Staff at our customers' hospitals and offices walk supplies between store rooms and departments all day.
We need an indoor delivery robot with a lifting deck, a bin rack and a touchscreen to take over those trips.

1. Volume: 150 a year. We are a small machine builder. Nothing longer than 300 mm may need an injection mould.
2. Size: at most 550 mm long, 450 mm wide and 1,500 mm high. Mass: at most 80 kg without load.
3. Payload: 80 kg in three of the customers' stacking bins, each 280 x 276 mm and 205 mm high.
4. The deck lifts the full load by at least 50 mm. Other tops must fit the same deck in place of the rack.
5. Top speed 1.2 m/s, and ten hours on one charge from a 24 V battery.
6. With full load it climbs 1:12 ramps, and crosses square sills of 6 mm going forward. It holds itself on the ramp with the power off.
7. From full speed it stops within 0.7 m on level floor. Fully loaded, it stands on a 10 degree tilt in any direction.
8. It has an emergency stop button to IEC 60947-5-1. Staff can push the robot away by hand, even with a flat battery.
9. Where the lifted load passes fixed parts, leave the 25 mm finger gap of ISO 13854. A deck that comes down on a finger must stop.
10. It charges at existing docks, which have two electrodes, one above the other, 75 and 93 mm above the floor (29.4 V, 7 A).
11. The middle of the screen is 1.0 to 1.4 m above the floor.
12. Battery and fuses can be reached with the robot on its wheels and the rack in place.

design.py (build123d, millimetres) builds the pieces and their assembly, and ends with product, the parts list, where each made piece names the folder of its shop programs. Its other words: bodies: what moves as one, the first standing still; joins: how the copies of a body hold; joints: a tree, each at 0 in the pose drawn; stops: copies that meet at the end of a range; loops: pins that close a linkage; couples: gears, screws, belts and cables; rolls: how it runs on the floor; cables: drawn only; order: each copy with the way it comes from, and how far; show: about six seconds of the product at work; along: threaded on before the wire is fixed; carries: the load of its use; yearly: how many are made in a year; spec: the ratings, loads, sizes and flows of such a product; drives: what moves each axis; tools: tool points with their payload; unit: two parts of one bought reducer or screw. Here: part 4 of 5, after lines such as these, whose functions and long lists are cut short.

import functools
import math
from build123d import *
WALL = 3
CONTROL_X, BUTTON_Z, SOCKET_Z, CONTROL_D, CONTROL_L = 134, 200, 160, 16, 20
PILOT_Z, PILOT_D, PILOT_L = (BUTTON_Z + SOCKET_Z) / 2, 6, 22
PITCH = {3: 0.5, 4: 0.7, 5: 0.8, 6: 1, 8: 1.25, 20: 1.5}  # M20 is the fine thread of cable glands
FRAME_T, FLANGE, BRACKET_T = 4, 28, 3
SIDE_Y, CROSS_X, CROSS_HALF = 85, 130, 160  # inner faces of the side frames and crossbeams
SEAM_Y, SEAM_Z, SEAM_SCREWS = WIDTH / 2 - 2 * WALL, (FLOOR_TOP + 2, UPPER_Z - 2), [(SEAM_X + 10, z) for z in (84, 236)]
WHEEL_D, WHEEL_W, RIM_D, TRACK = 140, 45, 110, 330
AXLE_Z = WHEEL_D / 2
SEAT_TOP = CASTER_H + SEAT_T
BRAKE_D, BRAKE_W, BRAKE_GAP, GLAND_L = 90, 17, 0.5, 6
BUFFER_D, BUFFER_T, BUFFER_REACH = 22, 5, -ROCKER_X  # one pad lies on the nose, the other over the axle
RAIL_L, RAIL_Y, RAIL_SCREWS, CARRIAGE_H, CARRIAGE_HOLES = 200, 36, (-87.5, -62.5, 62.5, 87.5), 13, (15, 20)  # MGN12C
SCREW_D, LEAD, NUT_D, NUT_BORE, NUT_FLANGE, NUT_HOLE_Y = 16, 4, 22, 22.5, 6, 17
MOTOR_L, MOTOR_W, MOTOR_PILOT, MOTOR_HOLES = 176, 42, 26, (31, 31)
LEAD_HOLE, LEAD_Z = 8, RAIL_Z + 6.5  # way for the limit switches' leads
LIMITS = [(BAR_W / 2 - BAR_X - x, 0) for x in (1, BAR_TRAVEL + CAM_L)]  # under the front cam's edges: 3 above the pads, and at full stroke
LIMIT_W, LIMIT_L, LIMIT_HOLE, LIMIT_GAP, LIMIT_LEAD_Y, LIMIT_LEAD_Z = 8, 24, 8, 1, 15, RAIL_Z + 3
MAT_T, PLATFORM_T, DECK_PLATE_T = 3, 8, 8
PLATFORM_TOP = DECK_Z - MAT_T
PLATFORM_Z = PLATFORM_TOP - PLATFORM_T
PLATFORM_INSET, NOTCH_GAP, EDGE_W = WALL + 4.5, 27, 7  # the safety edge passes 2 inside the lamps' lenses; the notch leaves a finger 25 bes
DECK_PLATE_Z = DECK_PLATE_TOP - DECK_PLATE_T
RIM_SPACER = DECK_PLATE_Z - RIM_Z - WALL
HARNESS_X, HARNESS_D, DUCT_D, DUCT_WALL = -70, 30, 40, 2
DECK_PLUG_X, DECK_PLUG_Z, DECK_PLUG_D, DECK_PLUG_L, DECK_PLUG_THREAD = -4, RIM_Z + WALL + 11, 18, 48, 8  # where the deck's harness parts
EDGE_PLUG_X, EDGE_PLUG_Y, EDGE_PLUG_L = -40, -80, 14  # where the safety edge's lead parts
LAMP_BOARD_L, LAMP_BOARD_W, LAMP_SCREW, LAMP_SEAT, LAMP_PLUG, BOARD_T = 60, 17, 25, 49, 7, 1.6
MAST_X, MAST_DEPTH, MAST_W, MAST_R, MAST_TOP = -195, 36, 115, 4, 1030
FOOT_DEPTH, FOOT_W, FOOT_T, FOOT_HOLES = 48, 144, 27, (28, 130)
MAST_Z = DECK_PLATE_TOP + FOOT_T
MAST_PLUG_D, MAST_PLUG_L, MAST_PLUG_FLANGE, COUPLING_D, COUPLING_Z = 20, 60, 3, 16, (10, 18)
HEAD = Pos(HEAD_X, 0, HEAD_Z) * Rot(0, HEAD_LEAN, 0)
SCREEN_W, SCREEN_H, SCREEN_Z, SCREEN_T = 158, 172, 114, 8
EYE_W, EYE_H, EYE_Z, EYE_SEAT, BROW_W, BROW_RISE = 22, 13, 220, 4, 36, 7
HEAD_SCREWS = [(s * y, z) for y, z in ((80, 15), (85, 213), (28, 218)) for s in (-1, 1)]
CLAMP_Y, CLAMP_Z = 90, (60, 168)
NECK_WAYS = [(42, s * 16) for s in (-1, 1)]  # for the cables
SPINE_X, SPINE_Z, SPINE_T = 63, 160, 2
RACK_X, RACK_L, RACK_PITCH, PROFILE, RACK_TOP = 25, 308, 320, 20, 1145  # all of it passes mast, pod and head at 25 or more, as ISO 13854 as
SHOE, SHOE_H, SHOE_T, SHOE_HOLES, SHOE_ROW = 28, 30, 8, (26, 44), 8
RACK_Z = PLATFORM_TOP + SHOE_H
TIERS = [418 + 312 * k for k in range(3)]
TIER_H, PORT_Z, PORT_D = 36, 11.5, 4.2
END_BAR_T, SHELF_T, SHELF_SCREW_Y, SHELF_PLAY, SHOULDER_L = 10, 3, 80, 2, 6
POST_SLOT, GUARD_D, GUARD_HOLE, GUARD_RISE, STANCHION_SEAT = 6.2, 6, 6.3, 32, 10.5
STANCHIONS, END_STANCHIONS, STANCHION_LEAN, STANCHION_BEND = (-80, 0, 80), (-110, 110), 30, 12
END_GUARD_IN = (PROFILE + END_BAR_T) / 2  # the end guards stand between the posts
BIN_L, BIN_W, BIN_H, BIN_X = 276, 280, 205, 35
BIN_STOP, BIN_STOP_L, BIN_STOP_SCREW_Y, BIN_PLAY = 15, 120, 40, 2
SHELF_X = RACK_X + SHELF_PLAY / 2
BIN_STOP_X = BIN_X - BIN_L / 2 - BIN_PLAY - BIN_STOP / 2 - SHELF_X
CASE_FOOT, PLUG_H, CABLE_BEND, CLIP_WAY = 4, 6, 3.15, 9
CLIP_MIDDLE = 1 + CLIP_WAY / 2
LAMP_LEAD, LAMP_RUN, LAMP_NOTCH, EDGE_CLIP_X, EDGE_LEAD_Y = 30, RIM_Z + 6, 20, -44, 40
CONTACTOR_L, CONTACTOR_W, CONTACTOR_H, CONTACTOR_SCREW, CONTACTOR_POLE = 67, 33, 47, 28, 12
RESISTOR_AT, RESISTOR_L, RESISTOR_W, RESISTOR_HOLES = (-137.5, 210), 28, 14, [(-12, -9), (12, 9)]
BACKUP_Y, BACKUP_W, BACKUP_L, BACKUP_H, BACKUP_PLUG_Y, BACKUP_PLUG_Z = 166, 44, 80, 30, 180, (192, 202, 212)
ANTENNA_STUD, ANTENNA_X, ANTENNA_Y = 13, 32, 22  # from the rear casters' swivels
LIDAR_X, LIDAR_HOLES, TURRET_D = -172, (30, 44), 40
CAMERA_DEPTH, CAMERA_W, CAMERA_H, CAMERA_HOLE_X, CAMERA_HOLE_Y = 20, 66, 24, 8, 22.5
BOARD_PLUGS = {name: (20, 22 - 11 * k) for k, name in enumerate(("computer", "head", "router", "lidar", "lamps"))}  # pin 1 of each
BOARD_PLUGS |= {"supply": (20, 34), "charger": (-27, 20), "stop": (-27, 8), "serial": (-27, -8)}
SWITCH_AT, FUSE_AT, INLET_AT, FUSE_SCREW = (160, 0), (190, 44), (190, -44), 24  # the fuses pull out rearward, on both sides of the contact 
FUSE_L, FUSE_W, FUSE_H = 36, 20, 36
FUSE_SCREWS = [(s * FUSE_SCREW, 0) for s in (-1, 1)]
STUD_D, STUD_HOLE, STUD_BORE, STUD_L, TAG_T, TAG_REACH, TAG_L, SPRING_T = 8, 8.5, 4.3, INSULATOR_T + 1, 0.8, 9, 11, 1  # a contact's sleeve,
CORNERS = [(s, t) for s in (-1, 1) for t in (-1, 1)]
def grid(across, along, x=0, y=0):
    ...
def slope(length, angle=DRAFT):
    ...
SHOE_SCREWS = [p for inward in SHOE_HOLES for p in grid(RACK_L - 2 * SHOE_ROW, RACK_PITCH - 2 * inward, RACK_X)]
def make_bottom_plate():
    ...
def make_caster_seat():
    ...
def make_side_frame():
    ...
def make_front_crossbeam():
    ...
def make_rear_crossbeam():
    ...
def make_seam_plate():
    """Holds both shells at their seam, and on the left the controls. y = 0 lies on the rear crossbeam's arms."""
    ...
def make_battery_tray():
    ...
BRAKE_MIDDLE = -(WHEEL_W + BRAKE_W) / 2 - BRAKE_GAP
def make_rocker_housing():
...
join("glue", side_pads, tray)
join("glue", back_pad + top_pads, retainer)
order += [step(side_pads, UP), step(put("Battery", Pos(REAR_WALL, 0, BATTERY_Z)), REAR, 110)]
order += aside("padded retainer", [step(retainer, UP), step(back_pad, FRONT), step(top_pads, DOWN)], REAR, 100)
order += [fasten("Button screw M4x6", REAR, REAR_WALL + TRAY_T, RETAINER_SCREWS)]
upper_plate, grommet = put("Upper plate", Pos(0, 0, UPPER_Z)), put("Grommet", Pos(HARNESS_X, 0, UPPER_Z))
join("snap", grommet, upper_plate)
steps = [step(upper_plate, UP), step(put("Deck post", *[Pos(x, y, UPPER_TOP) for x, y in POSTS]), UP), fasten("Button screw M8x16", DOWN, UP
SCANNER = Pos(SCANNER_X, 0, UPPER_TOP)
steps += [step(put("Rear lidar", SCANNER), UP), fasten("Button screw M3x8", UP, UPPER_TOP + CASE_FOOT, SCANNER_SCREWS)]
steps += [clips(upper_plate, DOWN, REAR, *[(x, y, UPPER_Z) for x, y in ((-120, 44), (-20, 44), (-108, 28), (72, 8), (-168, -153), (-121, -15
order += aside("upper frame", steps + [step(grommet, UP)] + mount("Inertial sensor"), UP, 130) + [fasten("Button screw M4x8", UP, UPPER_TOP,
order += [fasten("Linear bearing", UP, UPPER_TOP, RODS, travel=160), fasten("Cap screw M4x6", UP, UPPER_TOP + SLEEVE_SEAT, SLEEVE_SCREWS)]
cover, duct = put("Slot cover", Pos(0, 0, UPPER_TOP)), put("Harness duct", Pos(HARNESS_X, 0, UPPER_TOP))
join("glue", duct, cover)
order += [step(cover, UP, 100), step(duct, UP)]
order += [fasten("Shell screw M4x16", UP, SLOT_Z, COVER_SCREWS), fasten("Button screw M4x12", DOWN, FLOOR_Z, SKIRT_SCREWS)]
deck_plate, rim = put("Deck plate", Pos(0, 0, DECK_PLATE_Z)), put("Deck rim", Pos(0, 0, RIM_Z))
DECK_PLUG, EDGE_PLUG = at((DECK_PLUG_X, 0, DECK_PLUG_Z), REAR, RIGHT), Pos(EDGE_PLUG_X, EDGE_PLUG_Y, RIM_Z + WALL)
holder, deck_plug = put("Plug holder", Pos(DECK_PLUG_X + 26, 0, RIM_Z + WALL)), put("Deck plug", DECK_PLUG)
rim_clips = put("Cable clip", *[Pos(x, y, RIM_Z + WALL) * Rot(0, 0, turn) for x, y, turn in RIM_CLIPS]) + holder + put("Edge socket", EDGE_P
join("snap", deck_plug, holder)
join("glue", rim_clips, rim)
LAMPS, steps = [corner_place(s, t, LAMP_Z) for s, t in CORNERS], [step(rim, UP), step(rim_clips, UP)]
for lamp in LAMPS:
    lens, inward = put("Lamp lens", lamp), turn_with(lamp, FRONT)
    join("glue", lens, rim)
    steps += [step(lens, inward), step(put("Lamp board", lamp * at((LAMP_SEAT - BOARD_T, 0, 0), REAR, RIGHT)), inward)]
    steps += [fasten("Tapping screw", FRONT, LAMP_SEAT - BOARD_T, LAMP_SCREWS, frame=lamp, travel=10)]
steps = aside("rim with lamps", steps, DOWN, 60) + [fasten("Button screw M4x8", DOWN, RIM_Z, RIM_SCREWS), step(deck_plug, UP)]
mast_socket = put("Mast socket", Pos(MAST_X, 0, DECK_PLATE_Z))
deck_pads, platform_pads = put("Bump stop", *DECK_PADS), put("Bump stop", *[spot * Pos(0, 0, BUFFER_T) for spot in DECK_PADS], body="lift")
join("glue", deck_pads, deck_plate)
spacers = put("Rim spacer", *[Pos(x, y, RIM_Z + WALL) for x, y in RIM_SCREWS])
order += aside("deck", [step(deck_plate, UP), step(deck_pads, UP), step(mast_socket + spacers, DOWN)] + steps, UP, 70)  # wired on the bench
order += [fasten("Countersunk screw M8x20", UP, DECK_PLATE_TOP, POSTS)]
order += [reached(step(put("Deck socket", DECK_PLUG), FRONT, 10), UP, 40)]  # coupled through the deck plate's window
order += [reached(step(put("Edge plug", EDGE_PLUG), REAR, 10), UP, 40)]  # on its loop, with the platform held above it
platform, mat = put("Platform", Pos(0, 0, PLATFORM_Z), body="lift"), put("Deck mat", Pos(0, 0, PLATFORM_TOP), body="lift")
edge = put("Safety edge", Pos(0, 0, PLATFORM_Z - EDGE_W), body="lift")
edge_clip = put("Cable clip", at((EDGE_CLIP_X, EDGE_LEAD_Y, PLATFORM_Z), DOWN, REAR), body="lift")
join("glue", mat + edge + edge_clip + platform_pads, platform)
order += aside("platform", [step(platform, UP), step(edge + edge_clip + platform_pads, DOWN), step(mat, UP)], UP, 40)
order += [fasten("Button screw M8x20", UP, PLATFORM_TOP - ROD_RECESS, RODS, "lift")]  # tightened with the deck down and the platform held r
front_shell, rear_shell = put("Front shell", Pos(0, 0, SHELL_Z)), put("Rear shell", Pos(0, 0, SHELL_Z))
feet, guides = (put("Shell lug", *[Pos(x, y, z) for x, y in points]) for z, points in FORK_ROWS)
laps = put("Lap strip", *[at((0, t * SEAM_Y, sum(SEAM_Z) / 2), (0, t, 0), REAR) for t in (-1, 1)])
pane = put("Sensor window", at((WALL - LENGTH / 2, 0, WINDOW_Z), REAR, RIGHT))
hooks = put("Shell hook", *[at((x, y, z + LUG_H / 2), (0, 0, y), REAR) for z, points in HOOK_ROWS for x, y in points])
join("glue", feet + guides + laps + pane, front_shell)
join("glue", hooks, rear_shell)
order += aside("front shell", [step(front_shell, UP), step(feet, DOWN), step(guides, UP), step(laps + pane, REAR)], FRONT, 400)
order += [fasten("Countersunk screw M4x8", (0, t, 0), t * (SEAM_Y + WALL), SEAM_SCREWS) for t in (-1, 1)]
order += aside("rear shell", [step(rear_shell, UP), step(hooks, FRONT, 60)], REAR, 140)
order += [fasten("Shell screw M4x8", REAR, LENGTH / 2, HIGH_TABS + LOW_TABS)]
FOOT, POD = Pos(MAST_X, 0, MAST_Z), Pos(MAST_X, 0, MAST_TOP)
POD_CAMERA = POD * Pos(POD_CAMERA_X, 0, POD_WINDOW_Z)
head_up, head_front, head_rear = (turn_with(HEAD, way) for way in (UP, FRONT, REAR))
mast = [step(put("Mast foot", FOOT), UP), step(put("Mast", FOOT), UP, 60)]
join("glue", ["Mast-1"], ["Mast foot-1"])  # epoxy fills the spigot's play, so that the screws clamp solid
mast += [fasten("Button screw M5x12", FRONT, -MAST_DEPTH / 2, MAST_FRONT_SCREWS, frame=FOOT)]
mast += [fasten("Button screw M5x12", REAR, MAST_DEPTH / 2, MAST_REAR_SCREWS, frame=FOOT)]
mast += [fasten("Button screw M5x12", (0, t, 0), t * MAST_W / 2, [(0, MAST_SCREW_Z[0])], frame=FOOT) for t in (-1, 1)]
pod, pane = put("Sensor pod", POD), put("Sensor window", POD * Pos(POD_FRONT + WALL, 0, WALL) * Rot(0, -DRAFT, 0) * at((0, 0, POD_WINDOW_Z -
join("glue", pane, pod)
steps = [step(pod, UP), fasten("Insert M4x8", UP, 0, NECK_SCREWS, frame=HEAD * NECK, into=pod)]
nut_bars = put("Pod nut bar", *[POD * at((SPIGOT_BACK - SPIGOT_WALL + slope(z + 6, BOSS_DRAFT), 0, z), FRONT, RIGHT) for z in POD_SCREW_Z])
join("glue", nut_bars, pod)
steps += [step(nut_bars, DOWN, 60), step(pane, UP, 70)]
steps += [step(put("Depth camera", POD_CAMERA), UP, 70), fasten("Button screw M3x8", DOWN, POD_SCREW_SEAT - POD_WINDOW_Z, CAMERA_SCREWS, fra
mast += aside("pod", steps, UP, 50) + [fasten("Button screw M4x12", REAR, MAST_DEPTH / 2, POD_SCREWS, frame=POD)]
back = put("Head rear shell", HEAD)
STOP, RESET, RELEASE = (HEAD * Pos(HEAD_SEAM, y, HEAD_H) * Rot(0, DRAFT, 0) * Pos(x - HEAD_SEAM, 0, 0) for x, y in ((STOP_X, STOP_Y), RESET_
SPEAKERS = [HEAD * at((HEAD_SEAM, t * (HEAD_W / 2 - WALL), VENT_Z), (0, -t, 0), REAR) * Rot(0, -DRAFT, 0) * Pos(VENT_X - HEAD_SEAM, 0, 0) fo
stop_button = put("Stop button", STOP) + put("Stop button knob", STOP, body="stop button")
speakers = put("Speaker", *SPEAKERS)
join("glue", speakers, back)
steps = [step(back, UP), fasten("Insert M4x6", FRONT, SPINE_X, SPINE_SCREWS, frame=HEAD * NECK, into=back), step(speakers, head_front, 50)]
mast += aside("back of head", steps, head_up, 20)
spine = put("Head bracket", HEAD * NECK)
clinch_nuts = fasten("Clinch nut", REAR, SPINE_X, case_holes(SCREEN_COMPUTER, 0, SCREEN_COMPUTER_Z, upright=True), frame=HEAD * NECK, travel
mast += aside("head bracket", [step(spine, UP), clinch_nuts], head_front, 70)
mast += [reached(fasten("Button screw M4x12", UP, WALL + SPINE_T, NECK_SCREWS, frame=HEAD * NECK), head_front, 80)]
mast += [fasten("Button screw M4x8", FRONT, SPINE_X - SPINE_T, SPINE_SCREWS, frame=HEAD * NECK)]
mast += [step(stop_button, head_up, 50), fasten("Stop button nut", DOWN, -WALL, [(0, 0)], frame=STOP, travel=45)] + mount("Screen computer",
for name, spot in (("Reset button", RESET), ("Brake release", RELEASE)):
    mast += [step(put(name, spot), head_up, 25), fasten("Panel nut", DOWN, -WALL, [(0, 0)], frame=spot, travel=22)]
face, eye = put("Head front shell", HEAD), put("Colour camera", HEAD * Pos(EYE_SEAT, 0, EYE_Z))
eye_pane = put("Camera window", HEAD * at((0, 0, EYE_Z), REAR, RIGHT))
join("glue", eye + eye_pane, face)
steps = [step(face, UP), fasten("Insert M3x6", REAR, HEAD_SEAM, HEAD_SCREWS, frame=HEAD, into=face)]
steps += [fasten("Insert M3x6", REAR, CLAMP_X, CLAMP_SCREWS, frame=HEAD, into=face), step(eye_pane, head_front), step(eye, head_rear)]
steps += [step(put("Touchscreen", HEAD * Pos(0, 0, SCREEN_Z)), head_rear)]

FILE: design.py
for z in CLAMP_Z:
    clamp = put("Screen clamp", HEAD * at((CLAMP_X, 0, z), REAR, RIGHT))
    pads = put("Screen pad", *[HEAD * at((CLAMP_X, s * (CLAMP_Y - 22), z), FRONT, RIGHT) for s in (-1, 1)])
    join("glue", pads, clamp)
    steps += aside(clamp[0].lower(), [step(clamp, UP), step(pads, head_front)], head_rear, 40)
steps += [fasten("Button screw M3x8", REAR, CLAMP_X + SPINE_T, CLAMP_SCREWS, frame=HEAD)]
mast += aside("face of head", steps, head_front, 40) + [fasten("Button screw M3x8", REAR, HEAD_SCREW_SEAT, HEAD_SCREWS, frame=HEAD, travel=65)]
order += [step(put("Mast plug", Pos(MAST_X, 0, DECK_PLATE_Z)), UP)]  # on its harness, with the mast held above it
order += aside("mast with head", mast, UP, 150) + [fasten("Button screw M6x35", UP, MAST_Z, grid(*FOOT_HOLES, MAST_X))]

# ---- Rack and bins
END_BAR_X = (RACK_L + PROFILE) / 2
rack, shelves = [], []
rack_posts = put("Rack post", *[Pos(x, y, RACK_Z) for x, y in grid(RACK_L, RACK_PITCH, RACK_X)], body="lift")


def footed_post(s, t):
    x, y, post = RACK_X + s * RACK_L / 2, t * RACK_PITCH / 2, rack_posts[CORNERS.index((s, t))]
    steps = [step(put("Rack foot", Pos(x, y, PLATFORM_TOP) * Rot(0, 0, 90 + 90 * t), body="lift"), UP), step([post], UP)]
    return aside(post.lower(), steps + [fasten("Cap screw M5x30", DOWN, PLATFORM_TOP + SHOE_SCREW_SEAT, [(x, y)], "lift")], REAR, 40)


def guard_on(bar, piece, spot, stanchion, feet):
    """The steps that weld a guard to its stanchions, which are then bonded into a rail or end bar."""
    guard, legs = put(piece, spot * Pos(0, 0, GUARD_RISE), body="lift"), put(stanchion, *feet, body="lift")
    join("weld", legs, guard)  # the guards' joints are resistance welds without a seam
    join("glue", legs, bar)
    return [step(guard, UP), step(legs, DOWN)]


for side, t, turn in SIDES:
    steps = footed_post(-1, t)
    for z in TIERS:
        spot = Pos(RACK_X, t * RACK_PITCH / 2, z)
        rail, top = put("Rack rail", spot, body="lift"), spot * Pos(0, 0, TIER_H / 2)
        guard = guard_on(rail, "Guard rail", top, "Guard stanchion", [top * Pos(x, 0, 0) for x in STANCHIONS])
        steps += aside(rail[0].lower(), guard + [step(rail, DOWN)], REAR, 40)
    rack += aside(f"{side} side of rack", steps + footed_post(1, t), (0, t, 0), 40)
SHELF_SCREWS = [(t * SHELF_SCREW_Y, 0) for t in (-1, 1)]
for z in TIERS:
    tier, pan, drop, guards = Pos(RACK_X, 0, z), Pos(SHELF_X, 0, z - TIER_H / 2), RACK_TOP - z + 30, []
    for end, s, turn in ENDS:
        bar = put("Rack end bar", tier * at((s * END_BAR_X, 0, 0), (s, 0, 0), (0, s, 0)), body="lift")
        rack += [step(bar, (s, 0, 0)), fasten("Button screw M5x40", (s, 0, 0), s * (END_BAR_X + END_BAR_T), grid(RACK_PITCH, 2 * PORT_Z), "lift", tier)]
        top = tier * turn * Pos(RACK_L / 2, 0, TIER_H / 2)
        guard = guard_on(bar, "End guard rail", top * Rot(0, 0, 90), "End stanchion", [top * Pos(END_GUARD_IN, y, 0) * HALF_TURN for y in END_STANCHIONS])
        guards += aside(f"guard of {bar[0].lower()}", guard, UP, drop)
    shelves += put("Shelf", pan, body="lift")
    steps = [step(shelves[-1:], UP), step(put("Bin stop", pan * Pos(BIN_STOP_X, 0, SHELF_T + BIN_STOP / 2), body="lift"), UP)]
    steps += [fasten("Button screw M5x12", DOWN, 0, [(BIN_STOP_X, t * BIN_STOP_SCREW_Y) for t in (-1, 1)], "lift", pan)]
    # A shelf is 2 shorter than its place: it is clamped to the rear bar, and slides on two shoulders at the front.
    rack += aside(shelves[-1].lower(), steps, UP, drop) + [fasten("Button screw M5x12", FRONT, END_BAR_X - SHELF_T, SHELF_SCREWS, "lift", tier)]
    rack += [fasten("Shoulder screw", REAR, -END_BAR_X, SHELF_SCREWS, "lift", tier, travel=16)] + guards
caps = fasten("Post cap", UP, RACK_TOP, grid(RACK_L, RACK_PITCH, RACK_X), "lift", travel=15)
joins.extend([cap, post, "press"] for cap, post in zip(caps["put"], rack_posts))
order += [{"group": "rack", "steps": rack + [caps]}, {"put": ["@rack"], "path": [[0, 0, 10], [450, 0, 0]]}]
order += [fasten("Button screw M6x16", UP, PLATFORM_TOP + SHOE_T, SHOE_SCREWS, "lift")]  # with the rack held rearward; a gauge checks its 25 to the mast's screw heads
bins = put("Bin", *[Pos(BIN_X, 0, z - TIER_H / 2 + SHELF_T) for z in TIERS], body="lift")
joins.extend([crate, shelf, "rests"] for crate, shelf in zip(bins, shelves))
order += [{"put": bins, "path": [[0, 0, 74], [360, 0, 0]]}]


# ======== Cables

RED, BLACK_LEAD, GREY, BLUE, ORANGE, YELLOW, VIOLET = (f"{colour} plastic" for colour in ("red", "black", "grey", "blue", "orange", "yellow", "#6a3d9a"))


def laid(d, *corners, body="chassis"):
    """Points and directions along straights that are joined by bends of a little over three diameters."""
    points = [Vector(c) for c in corners]
    ways = [(b - a).normalized() for a, b in zip(points, points[1:])]
    through = [(points[0], ways[0])]
    for corner, before, after in zip(points[1:], ways, ways[1:]):
        reach = slope(CABLE_BEND * d, before.get_angle(after) / 2)
        through += [(corner - before * reach, before), (corner + after * reach, after)]
    return [[body, list(point), list(way)] for point, way in through + [(points[-1], ways[-1])]]


def cable(d, finish, *corners, after=()):
    return {"d": d, "finish": finish, "through": [*after, *laid(d, *corners)]}


def on(frame, x, y, z):
    return (frame * Pos(x, y, z)).position


def plug(name, k, aside=0):
    unit, spot = UNITS[name]
    return on(spot * Pos(0, aside, 0), *socket_at(unit, k))


def terminal(name, end, depth, aside=0):
    """On top (end 1) or underneath (-1) one of the modules on the top-hat rail."""
    (width, height, reach), spot = MODULES[name]
    return on(spot, aside, end * height / 2, depth)


def pole(k, side, aside=0):
    """The front (side 1) or rear (-1) terminal of a contactor."""
    return on(CONTACTORS[k], side * CONTACTOR_POLE, aside, CONTACTOR_H + PLUG_H)


def board_plug(name):
    x, y = BOARD_PLUGS[name]
    return on(BOARD, x, y, 11 if name == "supply" else 7 if x > 0 else 6)  # JST VH, XH and PH


def lamp_lead(k, side):
    """From a lamp's inlet (side 1) or outlet (-1) toward the middle of the deck."""
    return [on(LAMPS[k], x, side * LAMP_PLUG, 0) for x in (LAMP_SEAT - BOARD_T - PLUG_H, LAMP_LEAD)]


def motor_lead(side, *corners):
    """From the brake's gland up ahead of the pivot, where the rocker moves it by 5 at most, and in a free bend onto the housing's roof."""
    edge, inner = ROOF_RUNS[side]
    y = math.copysign(TRACK / 2 + BRAKE_MIDDLE, edge.Y)
    lead = cable(8, ORANGE, (-BRAKE_D / 2 - GLAND_L, y, AXLE_Z), (edge.X, y, AXLE_Z), edge, inner, *corners)
    for point in lead["through"][:3]:
        point[0] = f"{side} rocker"
    return lead


def antenna_lead(k):
    x, y = ANTENNAS[k]
    return x - 7, y, SEAT_TOP + 6


def edge_loop():
    """The end of the safety edge's lead that rides under the platform; a free loop follows it."""
    start, z = MAST_X + FOOT_DEPTH / 2 + NOTCH_GAP + EDGE_W, PLATFORM_Z - BUFFER_T / 2
    return laid(2.5, (start, EDGE_LEAD_Y, z), (EDGE_CLIP_X + 10, EDGE_LEAD_Y, z), body="lift")

def contact_lead(k):
    """From the ring terminal of the lower (0) or upper (1) charging contact to the side of the charge inlet."""
    start = on(TAGS[k], TAG_REACH, 0, TAG_L)
    return [start, start - (12, 0, 0), (start.X - 12, INLET_AT[1] + FUSE_W / 2, start.Z)]


def control_lead(z, length=CONTROL_L):
    return CONTROL_X, length - SEAM_Y, z


def backup_plug(k):
    return REAR_WALL - PLUG_H, BACKUP_PLUG_Y, BACKUP_PLUG_Z[k]


def limit_lead(k, side):
    """Beside the cams' path, and up into the bearing block's bush."""
    x, y, z = LIMITS[k][0] + LIMIT_W / 2, side * LIMIT_LEAD_Y, LIMIT_LEAD_Z
    return [(x, 0, z), (x + 8, 0, z), (x + 24, y, z), (52, y, z), (70, y / 10, z), (80, y / 10, z), (90, y / 10, LEAD_Z)]


HARNESS = {"supply": (0, 5), "network": (5, 0), "buttons": (0, -5), "lamps": (0, 0), "edge": (-4.5, -2.5), "release": (-4.5, 2.5)}  # places in the bundle


def to_deck_socket(lead, z):
    """From that height up through the duct."""
    x, y = HARNESS[lead]
    return [(HARNESS_X + x, y, z), (HARNESS_X + x, y, DECK_PLUG_Z - x), (DECK_PLUG_X - DECK_PLUG_L, y, DECK_PLUG_Z - x)]


def from_deck_plug(y, rise, turn_x, run_y, level=LAMP_RUN):
    return [(DECK_PLUG_X + DECK_PLUG_L, y, DECK_PLUG_Z + rise), (turn_x, y, DECK_PLUG_Z + rise), (turn_x, run_y, level)]


def to_mast_socket(run_y, x, y, level=LAMP_RUN):
    return [(-104 - y / 2, run_y, level), (-140 - y / 2, y, level), (MAST_X + x, y, level), (MAST_X + x, y, DECK_PLATE_Z - MAST_PLUG_FLANGE)]


def up_the_mast(y, neck_y):
    """From the plug through the mast, where 180 of spare length lie in waves, and through the pod into the head."""
    waves = [on(FOOT, 1.5 * y, 56 * (-1) ** k, 140 + 50 * k) for k in range(4)]
    return [(MAST_X, y, DECK_PLATE_Z + MAST_PLUG_L), on(FOOT, 0, y, 80), *waves, on(FOOT, y, y, 350), on(POD, -5, neck_y, 0), on(HEAD, NECK_WAYS[0][0] - 4, neck_y, 8)]


# Rails
#   24 V battery, 21 to 29.4 V, 17 A rated: battery plug, 40 A fuse, main switch, terminal block; 6 mm2. Both wheels at their peak draw 40 A
#   for seconds, the lift 20 A; it runs only at a standstill. The battery mates blind with its plug, and has no lead of its own.
#   The power button has its BMS switch this rail, and with it all others; the main switch isolates it for service and transport.
#   24 V drives: terminal block, contactors 1 and 2 in series (6 mm2), wheel driver and lift driver (4 mm2). Contactor 1 closes first,
#   and a 15 ohm resistor across contactor 2 charges the drivers' 3 mF with 2 A at most; contactor 2 follows after 0.5 s. All three
#   brakes are held open from this rail, so they close on a stop, a blown fuse or a flat battery. The wheel driver pulls the hub brakes in
#   with 24 V at most, and after 0.5 s holds them with 12 V.
#   24 V control, 3 A, behind the terminal block's 5 A fuse: converter, safety relay, contactor coils, the back-up battery's charger.
#   24 V back-up, 0.4 Ah, behind its own diode and 2 A fuse: the two hub brakes alone, 0.9 A for 25 minutes, with all else dead.
#   12 V, 3.3 A of the converter's 5 A: signal board, and from its fuses main computer, head, router, lidar, lamps and buzzer.
#   5 V, 1 A, from the computers' USB ports: cameras, rear lidar and inertial sensor.
#   29.4 V charging, 7 A: dock contacts or side socket, through the charge inlet's diodes and 10 A fuse to the battery's charge port,
#   which its BMS switches. The diodes keep the bare contacts dead; the inlet's signalling contact tells the signal board of a charger.
# Drives and inputs
#   Hub motors with brakes, encoders and thermistors: wheel driver, one 8 mm hybrid lead each. The brakes hold 229 N; a 1:12 ramp
#   pulls the laden robot with 125 N. For pushing, the back-up battery opens them through the driver's passive release input,
#   only while the button on the head is held and the stop button, whose third contact lies in that loop, is out.
#   Lift motor: lift driver, motor lead. Its encoder and holding brake: that driver's feedback plug. Upper limit switch: its limit input.
#   Lower limit switch: its home input. From there it creeps on by the encoder, at a low current, until the platform lies on its pads.
#   Both drivers and the BMS: CAN from the main computer. Signal board: RS-485. Lidar and screen computer: Ethernet through the router.
#   Base camera, rear lidar and inertial sensor: main computer. Pod camera, colour camera, touchscreen and speakers: screen computer.
#   Power button and pilot lamp: the BMS. There is no fan. All that leaves the base passes the deck plug (18 poles used), all that goes on
#   to the head the mast plug (14), and the safety edge a plug of its own.
#   Stop button: two channels to the safety relay. Its stop lines have both drivers brake at once, without the computers, at 1.5 m/s2
#   but with 8 N m a wheel at most, so that a slope adds nothing to the pitch. Laden it stops from 1.2 m/s in 0.5 m on the level and in 1.2 m
#   down 1:12; ramps are mapped as slow zones, where it takes 0.3 m from 0.6 m/s. After 1 s the relay drops both contactors, and the brakes close.
#   The computers stay on. Twisting the knob out starts nothing: the relay waits for the reset button, and refuses it unless the mirror
#   contacts report both contactors open.
#   Safety edge: the safety relay's second input. Within 50 ms a line of its own has the lift driver bar downward travel only; the driver
#   reports that by CAN, and the lift runs up by 30 and frees the finger.
cables = [
    # Battery plus to fuse: straight down behind the lift, and clipped
    cable(4.5, RED, on(BATTERY_PLUG, -CLIP_MIDDLE, 14, -14), (CROSS_X - CLIP_MIDDLE, 14, 82), (152, FUSE_AT[1], 82), on(FUSE, -FUSE_L / 2, 0, 20)),
    # Fuse to main switch
    cable(4.5, RED, on(FUSE, -3, -FUSE_W / 2, 10), on(SWITCH, 27, 10, 10), on(SWITCH, 11, 10, 10)),
    # Main switch to terminal block
    cable(4.5, RED, on(SWITCH, -11, -10, 11), (140, -10, 73), (107, -52, 73), (90, -70, 66), (-90, -70, 66), (-108, -60, 70), (-124, -48, 94), (-196, -48, 94),
          (-196, -76, 122), terminal("Terminal block", -1, 22, 5)),
    # Battery minus to terminal block
    cable(4.5, BLACK_LEAD, on(BATTERY_PLUG, -CLIP_MIDDLE, -20, -14), (124.5, -20, 79), (107, -52, 79), (94, -74, 73), (72, -74, 69.5),
          (-78, -74, 69.5), (-92, -73, 75), (-106, -62, 79), (-120, -46, 101), (-206, -46, 101), (-206, -76, 122), terminal("Terminal block", -1, 22, -5)),
    # Terminal block to contactor 1
    cable(4.5, RED, terminal("Terminal block", 1, 44, 5), (-196, -98, 252), (-196, -151, 252), (-142, -151, 252), (-130, -156, 252),
          (-101, -156, 252), pole(1, 1)),
    # Contactor 1 to contactor 2
    cable(4.5, RED, pole(1, -1), pole(1, -1) + (0, 0, 14.5), pole(0, 1) + (0, 0, 14.5), pole(0, 1)),
    # Precharge resistor to contactor 2's inlet
    cable(2, RED, on(RESISTOR, 3, RESISTOR_L / 2, 7), (-123, -134.5, 234), (-114, -119, 234), pole(0, 1) - (6, 0, 3)),
    # Precharge resistor to its outlet
    cable(2, RED, on(RESISTOR, -3, RESISTOR_L / 2, 7), (-123, -140.5, 234), (-77, -140.5, 234), pole(0, -1) - (0, 6, 3)),
    # Contactor 2 to wheel driver
    cable(4, RED, pole(0, -1, 3), (-77, -122, 252), (-10, -122, 252), (-10, -163, 252), plug("Wheel driver", 0)),
    # Minus to wheel driver
    cable(4, BLACK_LEAD, terminal("Terminal block", 1, 44, -5), (-206, -98, 242), (-206, -118, 242), (-206, -130, 252), (-206, -155.4, 252),
          (-143, -155.4, 252), (-128, -164, 252), (-108, -164, 252), (-100, -163, 252), (38, -163, 252), plug("Wheel driver", 3)),
    # Contactor 2 to lift driver
    cable(4, RED, pole(0, -1, -3), (-77, -116, 254), (-77, -150, 254), (-50, -150, 254), (-50, -130, 254), (-50, -114, 238), (-50, 163, 238),
          (26, 163, 238), plug("Lift driver", 6)),
    # Minus to lift driver
    cable(4, BLACK_LEAD, terminal("Terminal block", -1, 14, -5), (-206, -68, 122), (-206, -38, 122), (-206, -38, 196), (-120, -38, 196),
          (-94, -38, 222), (-20, -38, 222), (-20, 112, 222), (38, 112, 222), (38, 112, 252), (38, 163, 252), plug("Lift driver", 5)),
    # Converter's supply, two cores
    cable(3, BLACK_LEAD, terminal("Terminal block", -1, 8, 5), (-196, -62, 130), (-196, -32, 130), (-196, -32, 196), (-108, -32, 196),
          (-108, -32, 222), (-40, -32, 222), (-40, 108, 222), (-40, 108, 252), (-40, 158, 252), (-40, 158, 236), (-40, 163, 228),
          plug("Converter", 0)),
    # Safety relay's supply, two cores
    cable(3, BLACK_LEAD, terminal("Terminal block", 1, 10, 5), terminal("Terminal block", 1, 10, 5) + (0, 0, 18),
          terminal("Safety relay", 1, 10, -10) + (0, 0, 10), terminal("Safety relay", 1, 10, -10)),
    # Coil of contactor 1, two cores
    cable(2.5, YELLOW, terminal("Safety relay", 1, 96, 16), (-150, -150, 240), (-150, -166, 240), (-58, -166, 240), (-58, -166, 214),
          on(CONTACTORS[1], -22.5, 10, 30)),
    # Coil of contactor 2, two cores
    cable(2.5, YELLOW, terminal("Safety relay", 1, 96, 6), (-160, -150, 244), (-160, -166, 244), (-54, -166, 244), (-54, -166, 214), (-54, -130, 214),
          on(CONTACTORS[0], -22.5, 11, 30)),
    # Feedback from the mirror contact of contactor 1, two cores
    cable(2.5, YELLOW, terminal("Safety relay", 1, 96, -4), (-170, -150, 240), (-170, -170, 240), (-50, -170, 240), (-50, -170, 204), (-50, -148, 204),
          on(CONTACTORS[1], -22.5, -8, 20)),
    # Feedback from the mirror contact of contactor 2, two cores
    cable(2.5, YELLOW, terminal("Safety relay", 1, 96, -10), (-176, -150, 244), (-176, -170, 244), (-46, -170, 244), (-46, -170, 204), (-46, -111, 204),
          on(CONTACTORS[0], -22.5, -8, 20)),
    # Stop line to the wheel driver, two channels
    cable(3, YELLOW, terminal("Safety relay", 1, 96, -16), (-182, -150, 244), (-182, -174, 244), (70, -174, 244), (70, -163, 232), plug("Wheel driver", 5)),
    # Stop line to the lift driver, two channels
    cable(3, YELLOW, terminal("Safety relay", -1, 12, 16), (-150, -66, 122), (-150, -28, 122), (-150, -28, 196), (-14, -28, 196), (-14, -28, 222),
          (-14, 108, 222), (50, 108, 222), (50, 108, 254), (50, 156, 254), (50, 156, 240), (50, 163, 230), plug("Lift driver", 4)),
    # Safe direction line to the lift driver, two channels: the safety edge bars downward travel
    cable(2.5, YELLOW, terminal("Safety relay", -1, 12, 10), (-156, -66, 122), (-156, -28, 122), (-156, -28, 200), (-26, -28, 200), (-26, -28, 222),
          (-26, 118, 222), (46.5, 118, 222), (46.5, 136, 222), (46.5, 146, 231), (46.5, 159, 231), plug("Lift driver", 4, 4) - (3.5, 0, 0)),
    # Back-up battery's charging lead, from the converter's 24 V plug, two cores
    cable(2.5, GREY, backup_plug(1), (-56, 175, 202), (-56, 175, 229), (-44, 163, 229), plug("Converter", 0) - (4, 0, 0)),
    # Back-up battery's loop through release button and stop button, to the deck socket, two cores
    cable(2.5, GREY, backup_plug(0), (110, 180, 192), (90, 179, 198), (-64, 175, 198), (-64, 175, 232), (-64, 40, 232), (-74.5, 24, 232),
          *to_deck_socket("release", 232)),
    # Back-up battery to the wheel driver's release input, two cores
    cable(2.5, GREY, backup_plug(2), (114, 180, 212), (114, 125, 219.5), (62, 125, 219.5), (62, -98, 219.5), (62, -120, 236), (86, -163, 236),
          plug("Wheel driver", 6)),
    # Upper charging contact to charge inlet
    cable(3, RED, *contact_lead(1)),
    # Lower charging contact to charge inlet
    cable(3, BLACK_LEAD, *contact_lead(0)),
    # Charging socket to charge inlet, two cores
    cable(4, BLACK_LEAD, control_lead(SOCKET_Z), (134, -161, 160), (204, -161, 160), (204, -161, 100), (204, -86, 100), (203, -70, 92),
          on(INLET, 13, -FUSE_W / 2, 30)),
    # Charge inlet to battery, two cores
    cable(4, BLACK_LEAD, on(INLET, -FUSE_L / 2, 4, 30), (160, -40, 92), (124.5, -2, 92), on(BATTERY_PLUG, -CLIP_MIDDLE, -2, -14)),
    # Charge inlet's signalling contact, two cores
    cable(2.5, GREY, on(INLET, -FUSE_L / 2, -4, 24), (104, -48, 86), (104, -62, 84), (82, -69.5, 70.5), (-94, -69.5, 70.5), (-104, -69.5, 68),
          (-122, -56, 68), (-122, -42, 68), (-122, -42, 86), (-170, -42, 86), (-170, 16, 84), (-192, 20, 84), board_plug("charger")),
    # 12 V to the signal board, two cores
    cable(4, BLACK_LEAD, plug("Converter", 1), (-84, 163, 242), (-145, 173, 242), (-145, 173, 128), (-145, 34, 128), board_plug("supply")),
    # 12 V to the main computer, two cores
    cable(3, BLACK_LEAD, board_plug("computer"), (-145, 22, 88), (-194, 22, 88), (-194, 58, 88), (-194, 58, 102), (-194, 61, 108), (-194, 61, 148),
          plug("Main computer", 0)),
    # 12 V to the router, two cores
    cable(3, BLACK_LEAD, board_plug("router"), (-145, 0, 84), (-145, -18, 102), (-145, -18, 198), (-112, -18, 198), (-92, -18, 218), (-6, -18, 218),
          (2, -18, 224), plug("Router", 1)),
    # 12 V to the lidar, two cores
    cable(3, BLACK_LEAD, board_plug("lidar"), (-145, -11, 82), (-140, -11, 90), (-140, -11, 148), (-140, -82, 148), (-140, -82, 228),
          (-140, -52, 228), (-182, -52, 228), on(LIDAR, -10, -29, 13)),
    # 12 V to the deck socket, two cores
    cable(3, BLACK_LEAD, board_plug("head"), (-145, 11, 202), (-86, 11, 202), *to_deck_socket("supply", 202)),
    # 12 V from the deck plug to the mast socket
    cable(3, BLACK_LEAD, *from_deck_plug(4, 3, 55, 31, LAMP_RUN + 3.5), *to_mast_socket(31, 5, 0, LAMP_RUN + 3.5)),
    # 12 V on to the head
    cable(3, BLACK_LEAD, *up_the_mast(6, 16), on(HEAD, 38, 16, 24), on(HEAD, 14, 16, 24), on(HEAD, 14, 16, 48), on(HEAD, 14, -22, 48),
          plug("Screen computer", 0)),
    # Lamps to the deck socket, two cores
    cable(3.5, GREY, board_plug("lamps"), (-145, -22, 202), (-120, -22, 202), (-100, 0, 202), *to_deck_socket("lamps", 202)),
    # From the deck plug to the first lamp, and from each to the next
    cable(3.5, GREY, *from_deck_plug(-2.5, -4.5, 60, -125), (-140, -125, LAMP_RUN), *reversed(lamp_lead(0, 1))),
    # Front left lamp to front right, over the mast's leads
    cable(3.5, GREY, *lamp_lead(0, -1), (-160, -110, LAMP_RUN), (-160, -35, LAMP_RUN), (-160, 0, LAMP_RUN + 10), (-160, 35, LAMP_RUN),
          (-160, 110, LAMP_RUN), *reversed(lamp_lead(1, 1))),
    # Front right lamp to rear right
    cable(3.5, GREY, *lamp_lead(1, -1), (-140, 135, LAMP_RUN), (140, 135, LAMP_RUN), *reversed(lamp_lead(3, 1))),
    # Rear right lamp to rear left
    cable(3.5, GREY, *lamp_lead(3, -1), (160, 110, LAMP_RUN), (160, -110, LAMP_RUN), *reversed(lamp_lead(2, 1))),
    # Power button to the battery's on-off input, two cores
    cable(2.5, GREY, control_lead(BUTTON_Z), (134, -164, 200), (120, -168, 216), (120, -168, 232), (78, -168, 232), (78, -140, 232), (66, -120, 232), (66, -36, 232),
          (66, -36, 174), (124, -36, 174), (124, -20, 174), on(BATTERY_PLUG, -6, -20, 14)),
    # Pilot lamp, two cores
    cable(2.5, GREY, control_lead(PILOT_Z, PILOT_L), (134, -164, PILOT_Z), (118, -164, 202), (118, -164, 228), (92, -164, 228), (92, -130, 228), (66, -104, 228),
          (66, -44, 228), (94, -44, 228), (94, -20, 228), (94, -20, 158), on(BATTERY_PLUG, -16, -20, 8)),
    # Safety relay's signalling contact, two cores
    cable(2.5, YELLOW, terminal("Safety relay", -1, 12, -16), (-182, -66, 108), (-182, 8, 108), (-182, 8, 90), (-192, 8, 80), board_plug("stop")),
    # Safety relay to the deck socket, six cores: the stop button's two channels, and the reset
    cable(3.5, YELLOW, terminal("Safety relay", 1, 20, 16), (-150, -74, 246), (-150, -42, 251), (-70, -42, 253), (-70, -42, 230), *to_deck_socket("buttons", 230)),
    # From the deck plug to the mast socket, eight cores: with the brake release's loop
    cable(4, YELLOW, *from_deck_plug(2.5, -4.5, 57, 29), *to_mast_socket(29, 0, -3)),
    # On to the stop button
    cable(4, YELLOW, *up_the_mast(-6, -16), on(HEAD, 38, -16, 24), on(HEAD, 38, -12, 44), on(HEAD, 38, -12, 140), on(HEAD, 38, -56, 140),
          on(STOP, 0, 0, -44)),
    # Its reset pair, on to the reset button
    cable(2.5, YELLOW, on(STOP, -3, 6, -44), on(STOP, -3, 6, -62), on(RESET, 0, 0, -62), on(RESET, 0, 0, -CONTROL_L)),
    # Its release pair, through the stop button's third contact to the release button
    cable(2.5, GREY, on(STOP, 6, 3, -44), on(STOP, 6, 3, -68), on(RELEASE, 0, 0, -68), on(RELEASE, 0, 0, -CONTROL_L)),
    # RS-485 of the signal board
    cable(2.5, GREY, board_plug("serial"), (-192, -8, 86), (-192, 14, 86), (-198, 22, 86), (-198, 58, 86), (-198, 58, 134), (-198, 61, 140),
          (-198, 61, 160), plug("Main computer", 1)),
    # CAN to the lift driver
    cable(3, VIOLET, plug("Main computer", 2), (-204, 61, 172), (-204, 168, 172), (-204, 168, 236), (34, 168, 236), (34, 140, 236), (62, 140, 236),
          (62, 160, 236), plug("Lift driver", 3, 3)),
    # CAN on to the wheel driver
    cable(3, VIOLET, plug("Lift driver", 3, -3), (62, 166, 232), (42, 166, 232), (42, 132, 232), (54, 120, 232), (54, 108, 232), (54, 98, 240),
          (54, -160, 240), plug("Wheel driver", 4, 3)),
    # CAN on to the battery
    cable(3, VIOLET, plug("Wheel driver", 4, -3), (54, -166, 244), (54, -110, 244), (54, -98, 254), (54, -12, 254), (94, -12, 254), (94, -12, 174),
          (124, -12, 174), on(BATTERY_PLUG, -6, -12, 14)),
    # Ethernet of the main computer
    cable(4, BLUE, plug("Main computer", 3), (-202, 61, 184), (-202, 18, 184), (-126, 18, 184), (-126, 18, 216), (-12, 18, 216), (0, 18, 224),
          plug("Router", 4)),
    # Ethernet of the lidar
    cable(4, BLUE, on(LIDAR, -20, 29, 13), (-192, 46, 228), (-160, 46, 228), (-134, 46, 254), (80, 46, 254), (80, 6, 254), (80, 6, 224),
          plug("Router", 3)),
    # Ethernet to the deck socket
    cable(4, BLUE, plug("Router", 2), (88, -6, 224), (80, -6, 228), (-26, -6, 228), (-36, 0, 228), *to_deck_socket("network", 228)),
    # Ethernet from the deck plug to the mast socket
    cable(4, BLUE, *from_deck_plug(0, 0, 62, 33), *to_mast_socket(33, 0, 3)),
    # Ethernet on to the head
    cable(4, BLUE, *up_the_mast(0, 10), on(HEAD, 38, 10, 20), on(HEAD, 20, 10, 38), on(HEAD, 20, 10, 72), on(HEAD, 20, -22, 72),
          plug("Screen computer", 2)),
    # Left antenna
    cable(2.5, BLACK_LEAD, antenna_lead(0), (172, -152, 112), (158, -167, 112), (124.5, -167, 112), (127, -134, 112), (127, -134, 224), (66, -134, 224),
          (66, -48, 224), (84, -48, 224), (84, -30, 224), plug("Router", 0)),
    # Right antenna
    cable(2.5, BLACK_LEAD, antenna_lead(1), (172, 152, 112), (146, 180, 112), (124.5, 180, 112), (124.5, 180, 145), (68, 186, 172), (68, 186, 224),
          (68, 30, 224), plug("Router", 5)),
    # USB of the base camera
    cable(3, GREY, on(BASE_CAMERA, CAMERA_DEPTH, 0, 0), (-186, 0, 200), (-186, 14, 200), (-186, 22, 196), (-186, 38, 196), (-208, 38, 196),
          (-208, 58, 196), (-194, 58, 196), (-188, 61, 196), plug("Main computer", 4)),
    # USB of the inertial sensor
    cable(3, GREY, plug("Inertial sensor", 0), (0, 6, 228), (0, 30, 228), (0, 30, 254), (-138, 30, 254), (-138, 50, 254), (-174, 50, 254),
          (-186, 61, 254), (-200, 61, 254), (-200, 61, 208), plug("Main computer", 5)),
    # USB of the rear lidar
    cable(3, GREY, on(SCANNER, 0, 0, -FRAME_T), (185, 0, 244), (168, 0, 244), (156, 0, 254), (132, 0, 254), (122, 8, 254), (28, 8, 254),
          (28, 42, 254), (-132, 42, 254), (-144, 42, 244), (-154, 42, 244), (-174, 61, 244), (-194, 61, 244), (-194, 61, 220),
          plug("Main computer", 6)),
    # Left hub motor: phases, brake, encoder and thermistor
    motor_lead("left", (6, -100, 249.5), (6, -163, 249.5), plug("Wheel driver", 1)),
    # Right hub motor
    motor_lead("right", (22, 100, 236), (22, -96, 236), (22, -124, 249.5), (22, -163, 249.5), plug("Wheel driver", 2)),
    # Lift motor's phases
    cable(6, ORANGE, on(motor_flange, MOTOR_L - 62, 0, 26), (17, 0, 174), (50, 0, 206), (50, 0, 233), (50, 70, 233), (74, 130, 243), (74, 163, 243),
          plug("Lift driver", 2)),
    # Lift motor's encoder and brake
    cable(4, GREY, on(motor_flange, MOTOR_L - 36, 0, 26), (43, 0, 170), (43, 6, 180), (43, 6, 240), (43, 163, 240), (86, 163, 240),
          plug("Lift driver", 1)),
    # Lower limit switch, three cores
    cable(2.5, GREY, *limit_lead(0, -1), (126, -1.5, 73.5), (126, 12, 73.5), (126, 20, 66), (126, 52, 66), (109, 52, 66), (112, 86, 66),
          (112, 100, 80), (112, 144, 80), (112, 144, 92), (110, 147, 98), (110, 147, 108), (127, 147, 122), (127, 147, 208), (127, 160, 222),
          (127, 160, 234), (98, 160, 234), plug("Lift driver", 0, 3)),
    # Upper limit switch, three cores
    cable(2.5, GREY, *limit_lead(1, 1), (123, 1.5, LEAD_Z), (124, 50, 70), (108, 50, 70), (108, 84, 70), (108, 100, 84), (108, 143, 84),
          (108, 143, 107), (127, 143, 122), (127, 143, 234), (127, 166, 234), (98, 166, 234), plug("Lift driver", 0, -3)),
    # Safety edge to its plug, two cores
    cable(2.5, YELLOW, on(EDGE_PLUG, 38, 0, 3.5), on(EDGE_PLUG, EDGE_PLUG_L, 0, 3.5), after=edge_loop()),
    # From its socket to the deck plug
    cable(2.5, YELLOW, *from_deck_plug(-5, 0, 54, -40), (-66, -40, LAMP_RUN), on(EDGE_PLUG, -26, 0, 3.5), on(EDGE_PLUG, -EDGE_PLUG_L, 0, 3.5)),
    # Safety relay's edge input to the deck socket
    cable(2.5, YELLOW, terminal("Safety relay", 1, 26, 6), (-160, -80, 247), (-144, -80, 247), (-144, -47, 251), (-122, -47, 251), (-110, -47, 244),
          (-110, -2.5, 244), *to_deck_socket("edge", 244)),
    # USB of the pod camera
    cable(3, GREY, on(POD_CAMERA, 14, -20, CAMERA_H / 2), on(POD_CAMERA, 14, -20, 24), on(HEAD, 44, -20, 8), on(HEAD, 44, -20, 36),
          on(HEAD, 44, 0, 36), on(HEAD, 18, 0, 36), on(HEAD, 18, 0, 60), on(HEAD, 18, -22, 60), plug("Screen computer", 1)),
    # Touchscreen
    cable(3, GREY, on(HEAD, WALL + SCREEN_T + 8, 63, SCREEN_Z), on(HEAD, 34, 62, 114), on(HEAD, 34, 62, 84), on(HEAD, 14, 62, 84),
          on(HEAD, 14, -22, 84), plug("Screen computer", 3)),
    # USB of the colour camera
    cable(2.5, GREY, on(HEAD, EYE_SEAT + 8, 0, EYE_Z), on(HEAD, 24, 0, 220), on(HEAD, 24, 0, 160), on(HEAD, 16, 0, 152), on(HEAD, 16, 0, 120),
          on(HEAD, 16, -22, 120), plug("Screen computer", 6)),
    # Left speaker, two cores
    cable(2.5, BLACK_LEAD, on(SPEAKERS[0], -12, 0, 15), on(HEAD, 30, -76, 124), on(HEAD, 14, -60, 124), on(HEAD, 14, -22, 124), on(HEAD, 14, -22, 96),
          plug("Screen computer", 4)),
    # Right speaker, two cores
    cable(2.5, BLACK_LEAD, on(SPEAKERS[1], -12, 0, 15), on(HEAD, 30, 76, 124), on(HEAD, 16, 62, 124), on(HEAD, 16, 8, 124), on(HEAD, 16, -8, 108),
          on(HEAD, 16, -22, 108), plug("Screen computer", 5)),
]

# ======== Materials and bought parts

STEEL, ALLOY, SHEET_ALLOY, EXTRUDED = "mild steel S235", "aluminium 6061-T6", "aluminium 5052-H32", "aluminium 6063-T6"
WHITE, BLACK, DARK, BRIGHT = "#f2f2f2 plastic", "black plastic", "dark grey paint", "aluminium"
MADE = [
    (STEEL, DARK, "Bottom plate, Caster seat, Side frame, Front crossbeam, Rear crossbeam, Battery tray, Upper plate, Rocker housing, Driver shelf, Seam plate"),
    (STEEL, "zinc steel", "Caster arm, Rail bracket, Battery retainer, Lift base, Lift link, Gear guard, Head bracket, Screen clamp, Pod nut bar"),
    ("free-cutting steel 11SMnPb30", "zinc steel", "Deck post, Gear spacer, Link spacer"),
    ("alloy steel 42CrMo4", "steel", "Rocker pin, Crossbar pin, Beam pin"),
    ("hardened shaft steel", "steel", "Push rod"),
    ("steel C45", "blackened steel", "Lift gear, Lift pinion"),
    ("stainless steel 304", "stainless steel", "Guard rail, End guard rail, Guard stanchion, End stanchion"),
    (ALLOY, BRIGHT, "Rocker, Axle cap, Crossbar, Bearing block, Motor block, Lift beam, Deck plate, Bin stop"),
    (ALLOY, "black paint", "Platform, Rack foot, Rack end bar"),
    (ALLOY, "white paint", "Mast foot"),
    (EXTRUDED, "white paint", "Mast"),
    (EXTRUDED, BRIGHT, "Rack post, Rack rail"),
    (SHEET_ALLOY, BRIGHT, "Sensor bracket"),
    (SHEET_ALLOY, DARK, "Shelf"),
    ("copper", "nickel", "Charging contact"),
    ("ABS", WHITE, "Front shell, Rear shell, Shell lug, Shell hook, Lap strip, Deck rim, Sensor pod, Head front shell, Head rear shell"),
    ("ABS", "#b4b5b9 plastic", "Slot cover"),
    ("ABS", BLACK, "Harness duct"),
    ("PC", "#1258e6 plastic", "Lamp lens"),
    ("acrylic", BLACK, "Sensor window, Camera window"),
    ("phenolic laminate", BLACK, "Contact block"),
    ("rubber NBR", "black rubber", "Deck mat, Bump stop"),
    ("foam", "black rubber", "Battery pad, Screen pad"),
    ("FR4", "green plastic", "Signal board, Lamp board"),
]


def threads(d, start, end, points=((0, 0),), male=False, pitch=None, axis=2):
    ends = [([*p[:axis], start, *p[axis:]], [*p[:axis], end, *p[axis:]]) for p in points]
    return [{"male": male, "d": d, "pitch": pitch or PITCH[d], "from": a, "to": b} for a, b in ends]


def unit(name, material, finish, grams, tapped=()):
    return {"bought": name, "material": material, "finish": finish, "grams": grams, "threads": list(tapped)}


HUB_MOTOR = "brushless servo hub motor wheel 140 mm, 24 V 100 W, 6 N m rated, 18 N m peak, with 8 N m spring-applied brake, 4096 count encoder and thermistor, IP65"
CASTER = "swivel plate caster 75 mm with ball race, 60 kg"
LEAD_SCREW = "lead screw Tr16x4, left and right hand, ends machined, with two flanged bronze nuts"
GEARMOTOR = "brushless servo gearmotor 24 V 100 W with encoder, holding brake and planetary gearbox 16:1, 4.6 N m at its output"
GUIDE = "profile rail MGN12 x 200 with two MGN12C carriages"
ANGULAR = "angular contact ball bearing 7200 B 2RS"
DRAWER_PLUG = "floating blind-mate battery plug, two poles 60 A, two poles 10 A and six signal poles"
E_STOP = "emergency stop button 22 mm, latching, twist release, three normally closed contacts 24 V 3 A"
EDGE_CONNECTOR = "latching keyed wire-to-wire connector, 2 poles, 3 A"
BOUGHT = {
    "Hub motor stator": unit(HUB_MOTOR, "steel", "steel", 1750),
    "Hub motor rotor": unit(HUB_MOTOR, "aluminium", BRIGHT, 1000),
    "Hub brake": unit(HUB_MOTOR, "steel", "blackened steel", 550),
    "Hub motor cover": unit(HUB_MOTOR, "aluminium", "black paint", 40),
    "Hub bearing": unit(HUB_MOTOR, "steel", "steel", 39),
    "Drive tyre": unit(HUB_MOTOR, "rubber", "black rubber", 320),
    "Caster plate": unit(CASTER, "steel", "zinc steel", 135),
    "Caster fork": unit(CASTER, "steel", "black paint", 140),
    "Caster hub": unit(CASTER, "aluminium", BRIGHT, 150),
    "Caster tyre": unit(CASTER, "rubber", "black rubber", 55),
    "Rocker bush": unit("PTFE-lined flanged dry bush 16 x 18 x 12, ISO 3547", "bronze", "bronze", 7),
    "Pivot washer": unit("large washer ISO 7093 M6", "steel", "zinc steel", 2.8),
    "Shoulder screw": unit("shoulder screw ISO 7379 6 x 6, M5, with nylon patch", "steel", "blackened steel", 5, threads(5, 0, -9.5, male=True)),
    "Link bush": unit("PTFE-lined dry bush 10 x 12 x 5, ISO 3547", "bronze", "bronze", 1.3),
    "Lead screw": unit(LEAD_SCREW, "steel", "steel", 280),
    "Lift nut front": unit(LEAD_SCREW, "bronze", "bronze", 90, threads(4, 0, -NUT_FLANGE, NUT_SCREWS, axis=0)),
    "Lift nut rear": unit(LEAD_SCREW, "bronze", "bronze", 90, threads(4, 0, -NUT_FLANGE, NUT_SCREWS, axis=0)),
    "Lift rail": unit(GUIDE, "steel", "steel", 130),
    "Lift carriage": unit(GUIDE, "steel", "steel", 34, threads(3, CARRIAGE_H, CARRIAGE_H - 3.5, grid(*CARRIAGE_HOLES))),
    "Lift motor": unit(GEARMOTOR, "aluminium", "black paint", 1050, threads(4, 0, 9, grid(*MOTOR_HOLES), axis=0)),
    "Lift motor shaft": unit(GEARMOTOR, "steel", "steel", 52),
    "Screw bearing inner": unit(ANGULAR, "steel", "steel", 9),
    "Screw bearing outer": unit(ANGULAR, "steel", "steel", 23),
    "Bearing shim": unit("shim ring DIN 988 10 x 16 x 0.5", "steel", "steel", 0.5),
    "Gear key": unit("parallel key DIN 6885 B 3 x 3 x 10", "steel", "steel", 0.7),
    "Linear bearing": unit("flanged linear ball bearing LMF16LUU", "steel", "steel", 190),
    "Limit switch": unit("flat shielded inductive limit sensor 24 V, range 2 mm on all metals", "plastic", "orange plastic", 10),
    "Battery": unit("lithium-ion battery 24 V 30 Ah, 30 A, 60 A peak, with BMS protection, thermistor, CAN, on-off input and charge port", "plastic", "#27425f plastic", 6000),
    "Battery plug": unit(DRAWER_PLUG, "plastic", "red plastic", 45),
    "Battery plug sleeve": unit(DRAWER_PLUG, "steel", "zinc steel", 1.5),
    "Fuse holder": unit("MAXI blade fuse 32 V 40 A in holder", "plastic", BLACK, 45, threads(4, 0, CASE_FOOT, FUSE_SCREWS)),
    "Main switch": unit("main switch and circuit breaker 32 V 50 A, push-pull", "plastic", BLACK, 50, threads(12, 0, -12, male=True, pitch=1)),
    "Main switch nut": unit("panel nut M12x1", "brass", "nickel", 3, threads(12, 0, 3, pitch=1)),
    "Power button": unit("push button 16 mm, 24 V 2 A", "steel", DARK, 15, threads(CONTROL_D, 0, -10, male=True, pitch=1)),
    "Brake release": unit("momentary push button 16 mm, 24 V 2 A", "steel", DARK, 15, threads(CONTROL_D, 0, -10, male=True, pitch=1)),
    "Reset button": unit("momentary push button 16 mm, blue, 24 V 2 A", "steel", "blue paint", 15, threads(CONTROL_D, 0, -10, male=True, pitch=1)),
    "Backup battery": unit("NiMH back-up battery unit 24 V 0.4 Ah with trickle charger, blocking diode, switch loop and 2 A fuse", "plastic", "grey plastic", 200),
    "Precharge resistor": unit("aluminium-housed wirewound resistor 15 ohm 25 W with leads", "aluminium", BRIGHT, 18),
    "Pilot lamp": unit("LED pilot lamp 6 mm, 24 V 0.2 W", "brass", DARK, 4, threads(PILOT_D, 0, -10, male=True, pitch=0.5)),
    "Pilot lamp nut": unit("panel nut M6x0.5", "brass", "nickel", 1.5, threads(PILOT_D, 0, 3, pitch=0.5)),
    "Charging socket": unit("flush push-pull charging socket M16x1, two poles, 30 V 10 A", "brass", DARK, 15, threads(CONTROL_D, 0, -10, male=True, pitch=1)),
    "Panel nut": unit("panel nut M16x1", "brass", "nickel", 3, threads(CONTROL_D, 0, 3, pitch=1)),
    "Main computer": unit("fanless computer 12 V 12 W with CAN, RS-485, Ethernet and USB", "aluminium", DARK, 650),
    "Wheel driver": unit("two-channel servo driver 24 V, 2 x 10 A, 2 x 20 A peak, CAN, with quick-stop input, PWM brake outputs with a holding level, and brake release input", "aluminium", "black paint", 400),
    "Lift driver": unit("servo driver 24 V, 8 A, 20 A peak, CAN, with two-channel safe stop and safe direction inputs, brake output, home input and limit input", "aluminium", "black paint", 230),
    "Converter": unit("DC converter 24 V to 12 V 5 A", "aluminium", BRIGHT, 280),
    "Router": unit("WiFi router with Ethernet switch 12 V 2 W", "aluminium", "#27425f paint", 130),
    "Inertial sensor": unit("inertial sensor, USB 5 V 0.2 W", "aluminium", "red paint", 25),
    "Screen computer": unit("screen computer with audio amplifier 12 V 4 W", "aluminium", DARK, 140),
    "Antenna": unit("stud-mount WiFi antenna", "plastic", BLACK, 15, threads(6, 0, -ANTENNA_STUD, male=True)),
    "DIN rail": unit("top-hat rail 35 x 7.5 x 74", "steel", "zinc steel", 27),
    "Safety relay": unit("configurable safety relay 24 V 3 W for a stop button and a safety edge, with monitored reset, contactor feedback, instant and delayed outputs and rail clip", "plastic", "yellow plastic", 260),
    "Contactor": unit("sealed DC contactor 24 V 50 A with mirror contact, 2 W suppressed coil", "plastic", BLACK, 135),
    "Terminal block": unit("two-pole distribution terminal block 60 A with 5 A branch fuse and rail clip", "plastic", "grey plastic", 110),
    "Lidar": unit("lidar scanner 270 degrees, 20 m, Ethernet, 12 V 3 W", "aluminium", "grey paint", 250, threads(3, 0, 7, grid(*LIDAR_HOLES))),
    "Rear lidar": unit("miniature lidar scanner 12 m, USB 5 V 1 W", "plastic", BLACK, 45),
    "Depth camera": unit("depth camera, USB 5 V 1.5 W", "aluminium", DARK, 55, threads(3, -CAMERA_H / 2, 7 - CAMERA_H / 2, CAMERA_SCREWS)),
    "Colour camera": unit("colour camera module, USB 5 V 0.5 W", "plastic", BLACK, 5),
    "Touchscreen": unit("capacitive touchscreen 9 inch, 12 V 3 W", "plastic", "#0b1422 plastic", 450),
    "Speaker": unit("boxed speaker 8 ohm 2 W with adhesive gasket", "plastic", BLACK, 55),
    "Stop button": unit(E_STOP, "plastic", "chrome", 40, threads(22, 0, -14, male=True, pitch=1)),
    "Stop button knob": unit(E_STOP, "plastic", "#b3141c plastic", 15),
    "Stop button nut": unit("panel nut M22x1", "plastic", BLACK, 2, threads(22, 0, 5, pitch=1)),
    "Cable bush": unit("nylon cable bush 8 x 14", "plastic", BLACK, 0.3),
    "Cable clip": unit("self-adhesive cable clip 14 x 14", "plastic", "white plastic", 0.5),
    "Side grommet": unit("rubber grommet strip for 4 mm sheet, 350 long", "rubber", "black rubber", 4),
    "Front grommet": unit("rubber grommet strip for 4 mm sheet, 300 long", "rubber", "black rubber", 4),
    "Mast socket": unit("keyed circular panel socket M16, 14 poles, 3 A", "brass", "nickel", 22,
                        threads(MAST_PLUG_D, 0, DECK_PLATE_T, male=True) + threads(COUPLING_D, DECK_PLATE_T, COUPLING_Z[1], male=True, pitch=1)),
    "Mast plug": unit("keyed circular cable plug M16 with coupling ring, 14 poles, 3 A", "brass", "nickel", 30, threads(COUPLING_D, *COUPLING_Z, pitch=1)),
    "Deck socket": unit("keyed circular cable socket M16, 19 poles, 3 A", "brass", "nickel", 30, threads(COUPLING_D, 0, DECK_PLUG_THREAD, male=True, pitch=1)),
    "Deck plug": unit("keyed circular cable plug M16 with coupling ring, 19 poles, 3 A", "brass", "nickel", 30, threads(COUPLING_D, 0, DECK_PLUG_THREAD, pitch=1)),
    "Plug holder": unit("self-adhesive nylon C-clip 18", "plastic", "white plastic", 1.5),
    "Edge socket": unit(EDGE_CONNECTOR, "plastic", BLACK, 1),
    "Edge plug": unit(EDGE_CONNECTOR, "plastic", BLACK, 1),
    "Edge guard": unit("self-adhesive rubber edge strip for 4 mm sheet, 30 long", "rubber", "black rubber", 0.6),
    "Corner guard": unit("self-adhesive rubber edge strip for 4 mm sheet, 28 long", "rubber", "black rubber", 0.5),
    "Contact sleeve": unit("tinned brass spacer 8 x 4.3 x 16", "brass", "nickel", 4.9),
    "Ring terminal": unit("tinned copper ring terminal M4 for 1.5 mm2, angled", "copper", "nickel", 1.2),
    "Terminal washer": unit("conical washer DIN 6796 M4", "steel", "zinc steel", 0.4),

    "Safety edge": unit("self-adhesive miniature safety edge 7 x 7 with end resistor, 24 V", "rubber", "black rubber", 70),
    "Charge inlet": unit("charge inlet module with blocking diodes, signalling contact and 10 A blade fuse, 32 V", "plastic", BLACK, 40, threads(4, 0, CASE_FOOT, FUSE_SCREWS)),
    "Grommet": unit("rubber grommet for a 30 hole in 4 mm sheet", "rubber", "black rubber", 3),
    "Rim spacer": unit("hexagon spacer M4 x 20, male and female", "brass", "nickel", 9, threads(4, 0, 10) + threads(4, RIM_SPACER, RIM_SPACER + 7, male=True)),
    "Post cap": unit("end cap for 20 x 20 profile", "plastic", "grey plastic", 1),
    "Bin": unit("stacking bin 280 x 276 x 205", "PP", "#0a7ad6 plastic", 820),
    "Insert M4x6": unit("heat-set insert M4 x 6 for a 5.6 hole", "brass", "brass", 0.7, threads(4, 0, -6)),
    "Insert M4x8": unit("heat-set insert M4 x 8 for a 5.6 hole", "brass", "brass", 1, threads(4, 0, -8)),
    "Insert M3x6": {"bought": "INSERT M3x6"},
    "Tapping screw": {"bought": "TAPPING 2.9x9.5"},
    "Clinch nut": {"bought": "CLINCH M4"},
    "Antenna nut": {"bought": "ISO4032 M6"},
    "Board standoff": {"bought": "STANDOFF M3x12"},
    "Terminal nut": {"bought": "ISO10511 M4"},
    "Dowel 4x12": {"bought": "ISO2338 4x12"},
    "E clip": {"bought": "DIN6799 8"},
}
STANDARDS = {"Cap screw": "ISO4762", "Button screw": "ISO7380", "Shell screw": "ISO7380", "Countersunk screw": "ISO10642"}
for name in places:
    kind, _, size = name.rpartition(" ")
    if kind in STANDARDS:
        BOUGHT[name] = {"bought": f"{STANDARDS[kind]} {size}" + " with nylon patch" * (kind != "Shell screw")}


def copies(piece, name):
    return [spot * piece for spot in places[name]]


if __name__ == "__main__":
    assembly = Compound(children=[
        *copies(make_bottom_plate(), "Bottom plate"),  # Bottom plate
        *copies(make_caster_seat(), "Caster seat"),  # Caster seat
        *copies(make_side_frame(), "Side frame"),  # Side frame
        *copies(make_rocker_housing(), "Rocker housing"),  # Rocker housing
        *copies(make_front_crossbeam(), "Front crossbeam"),  # Front crossbeam
        *copies(make_rear_crossbeam(), "Rear crossbeam"),  # Rear crossbeam
        *copies(make_battery_tray(), "Battery tray"),  # Battery tray
        *copies(make_seam_plate(), "Seam plate"),  # Seam plate
        *copies(make_board_standoff(), "Board standoff"),  # Board standoff
        *copies(make_side_grommet(), "Side grommet"),  # Side grommet
        *copies(make_front_grommet(), "Front grommet"),  # Front grommet
        *copies(make_edge_guard(), "Edge guard"),  # Edge guard
        *copies(make_corner_guard(), "Corner guard"),  # Corner guard
        *copies(make_cable_clip(), "Cable clip"),  # Cable clip
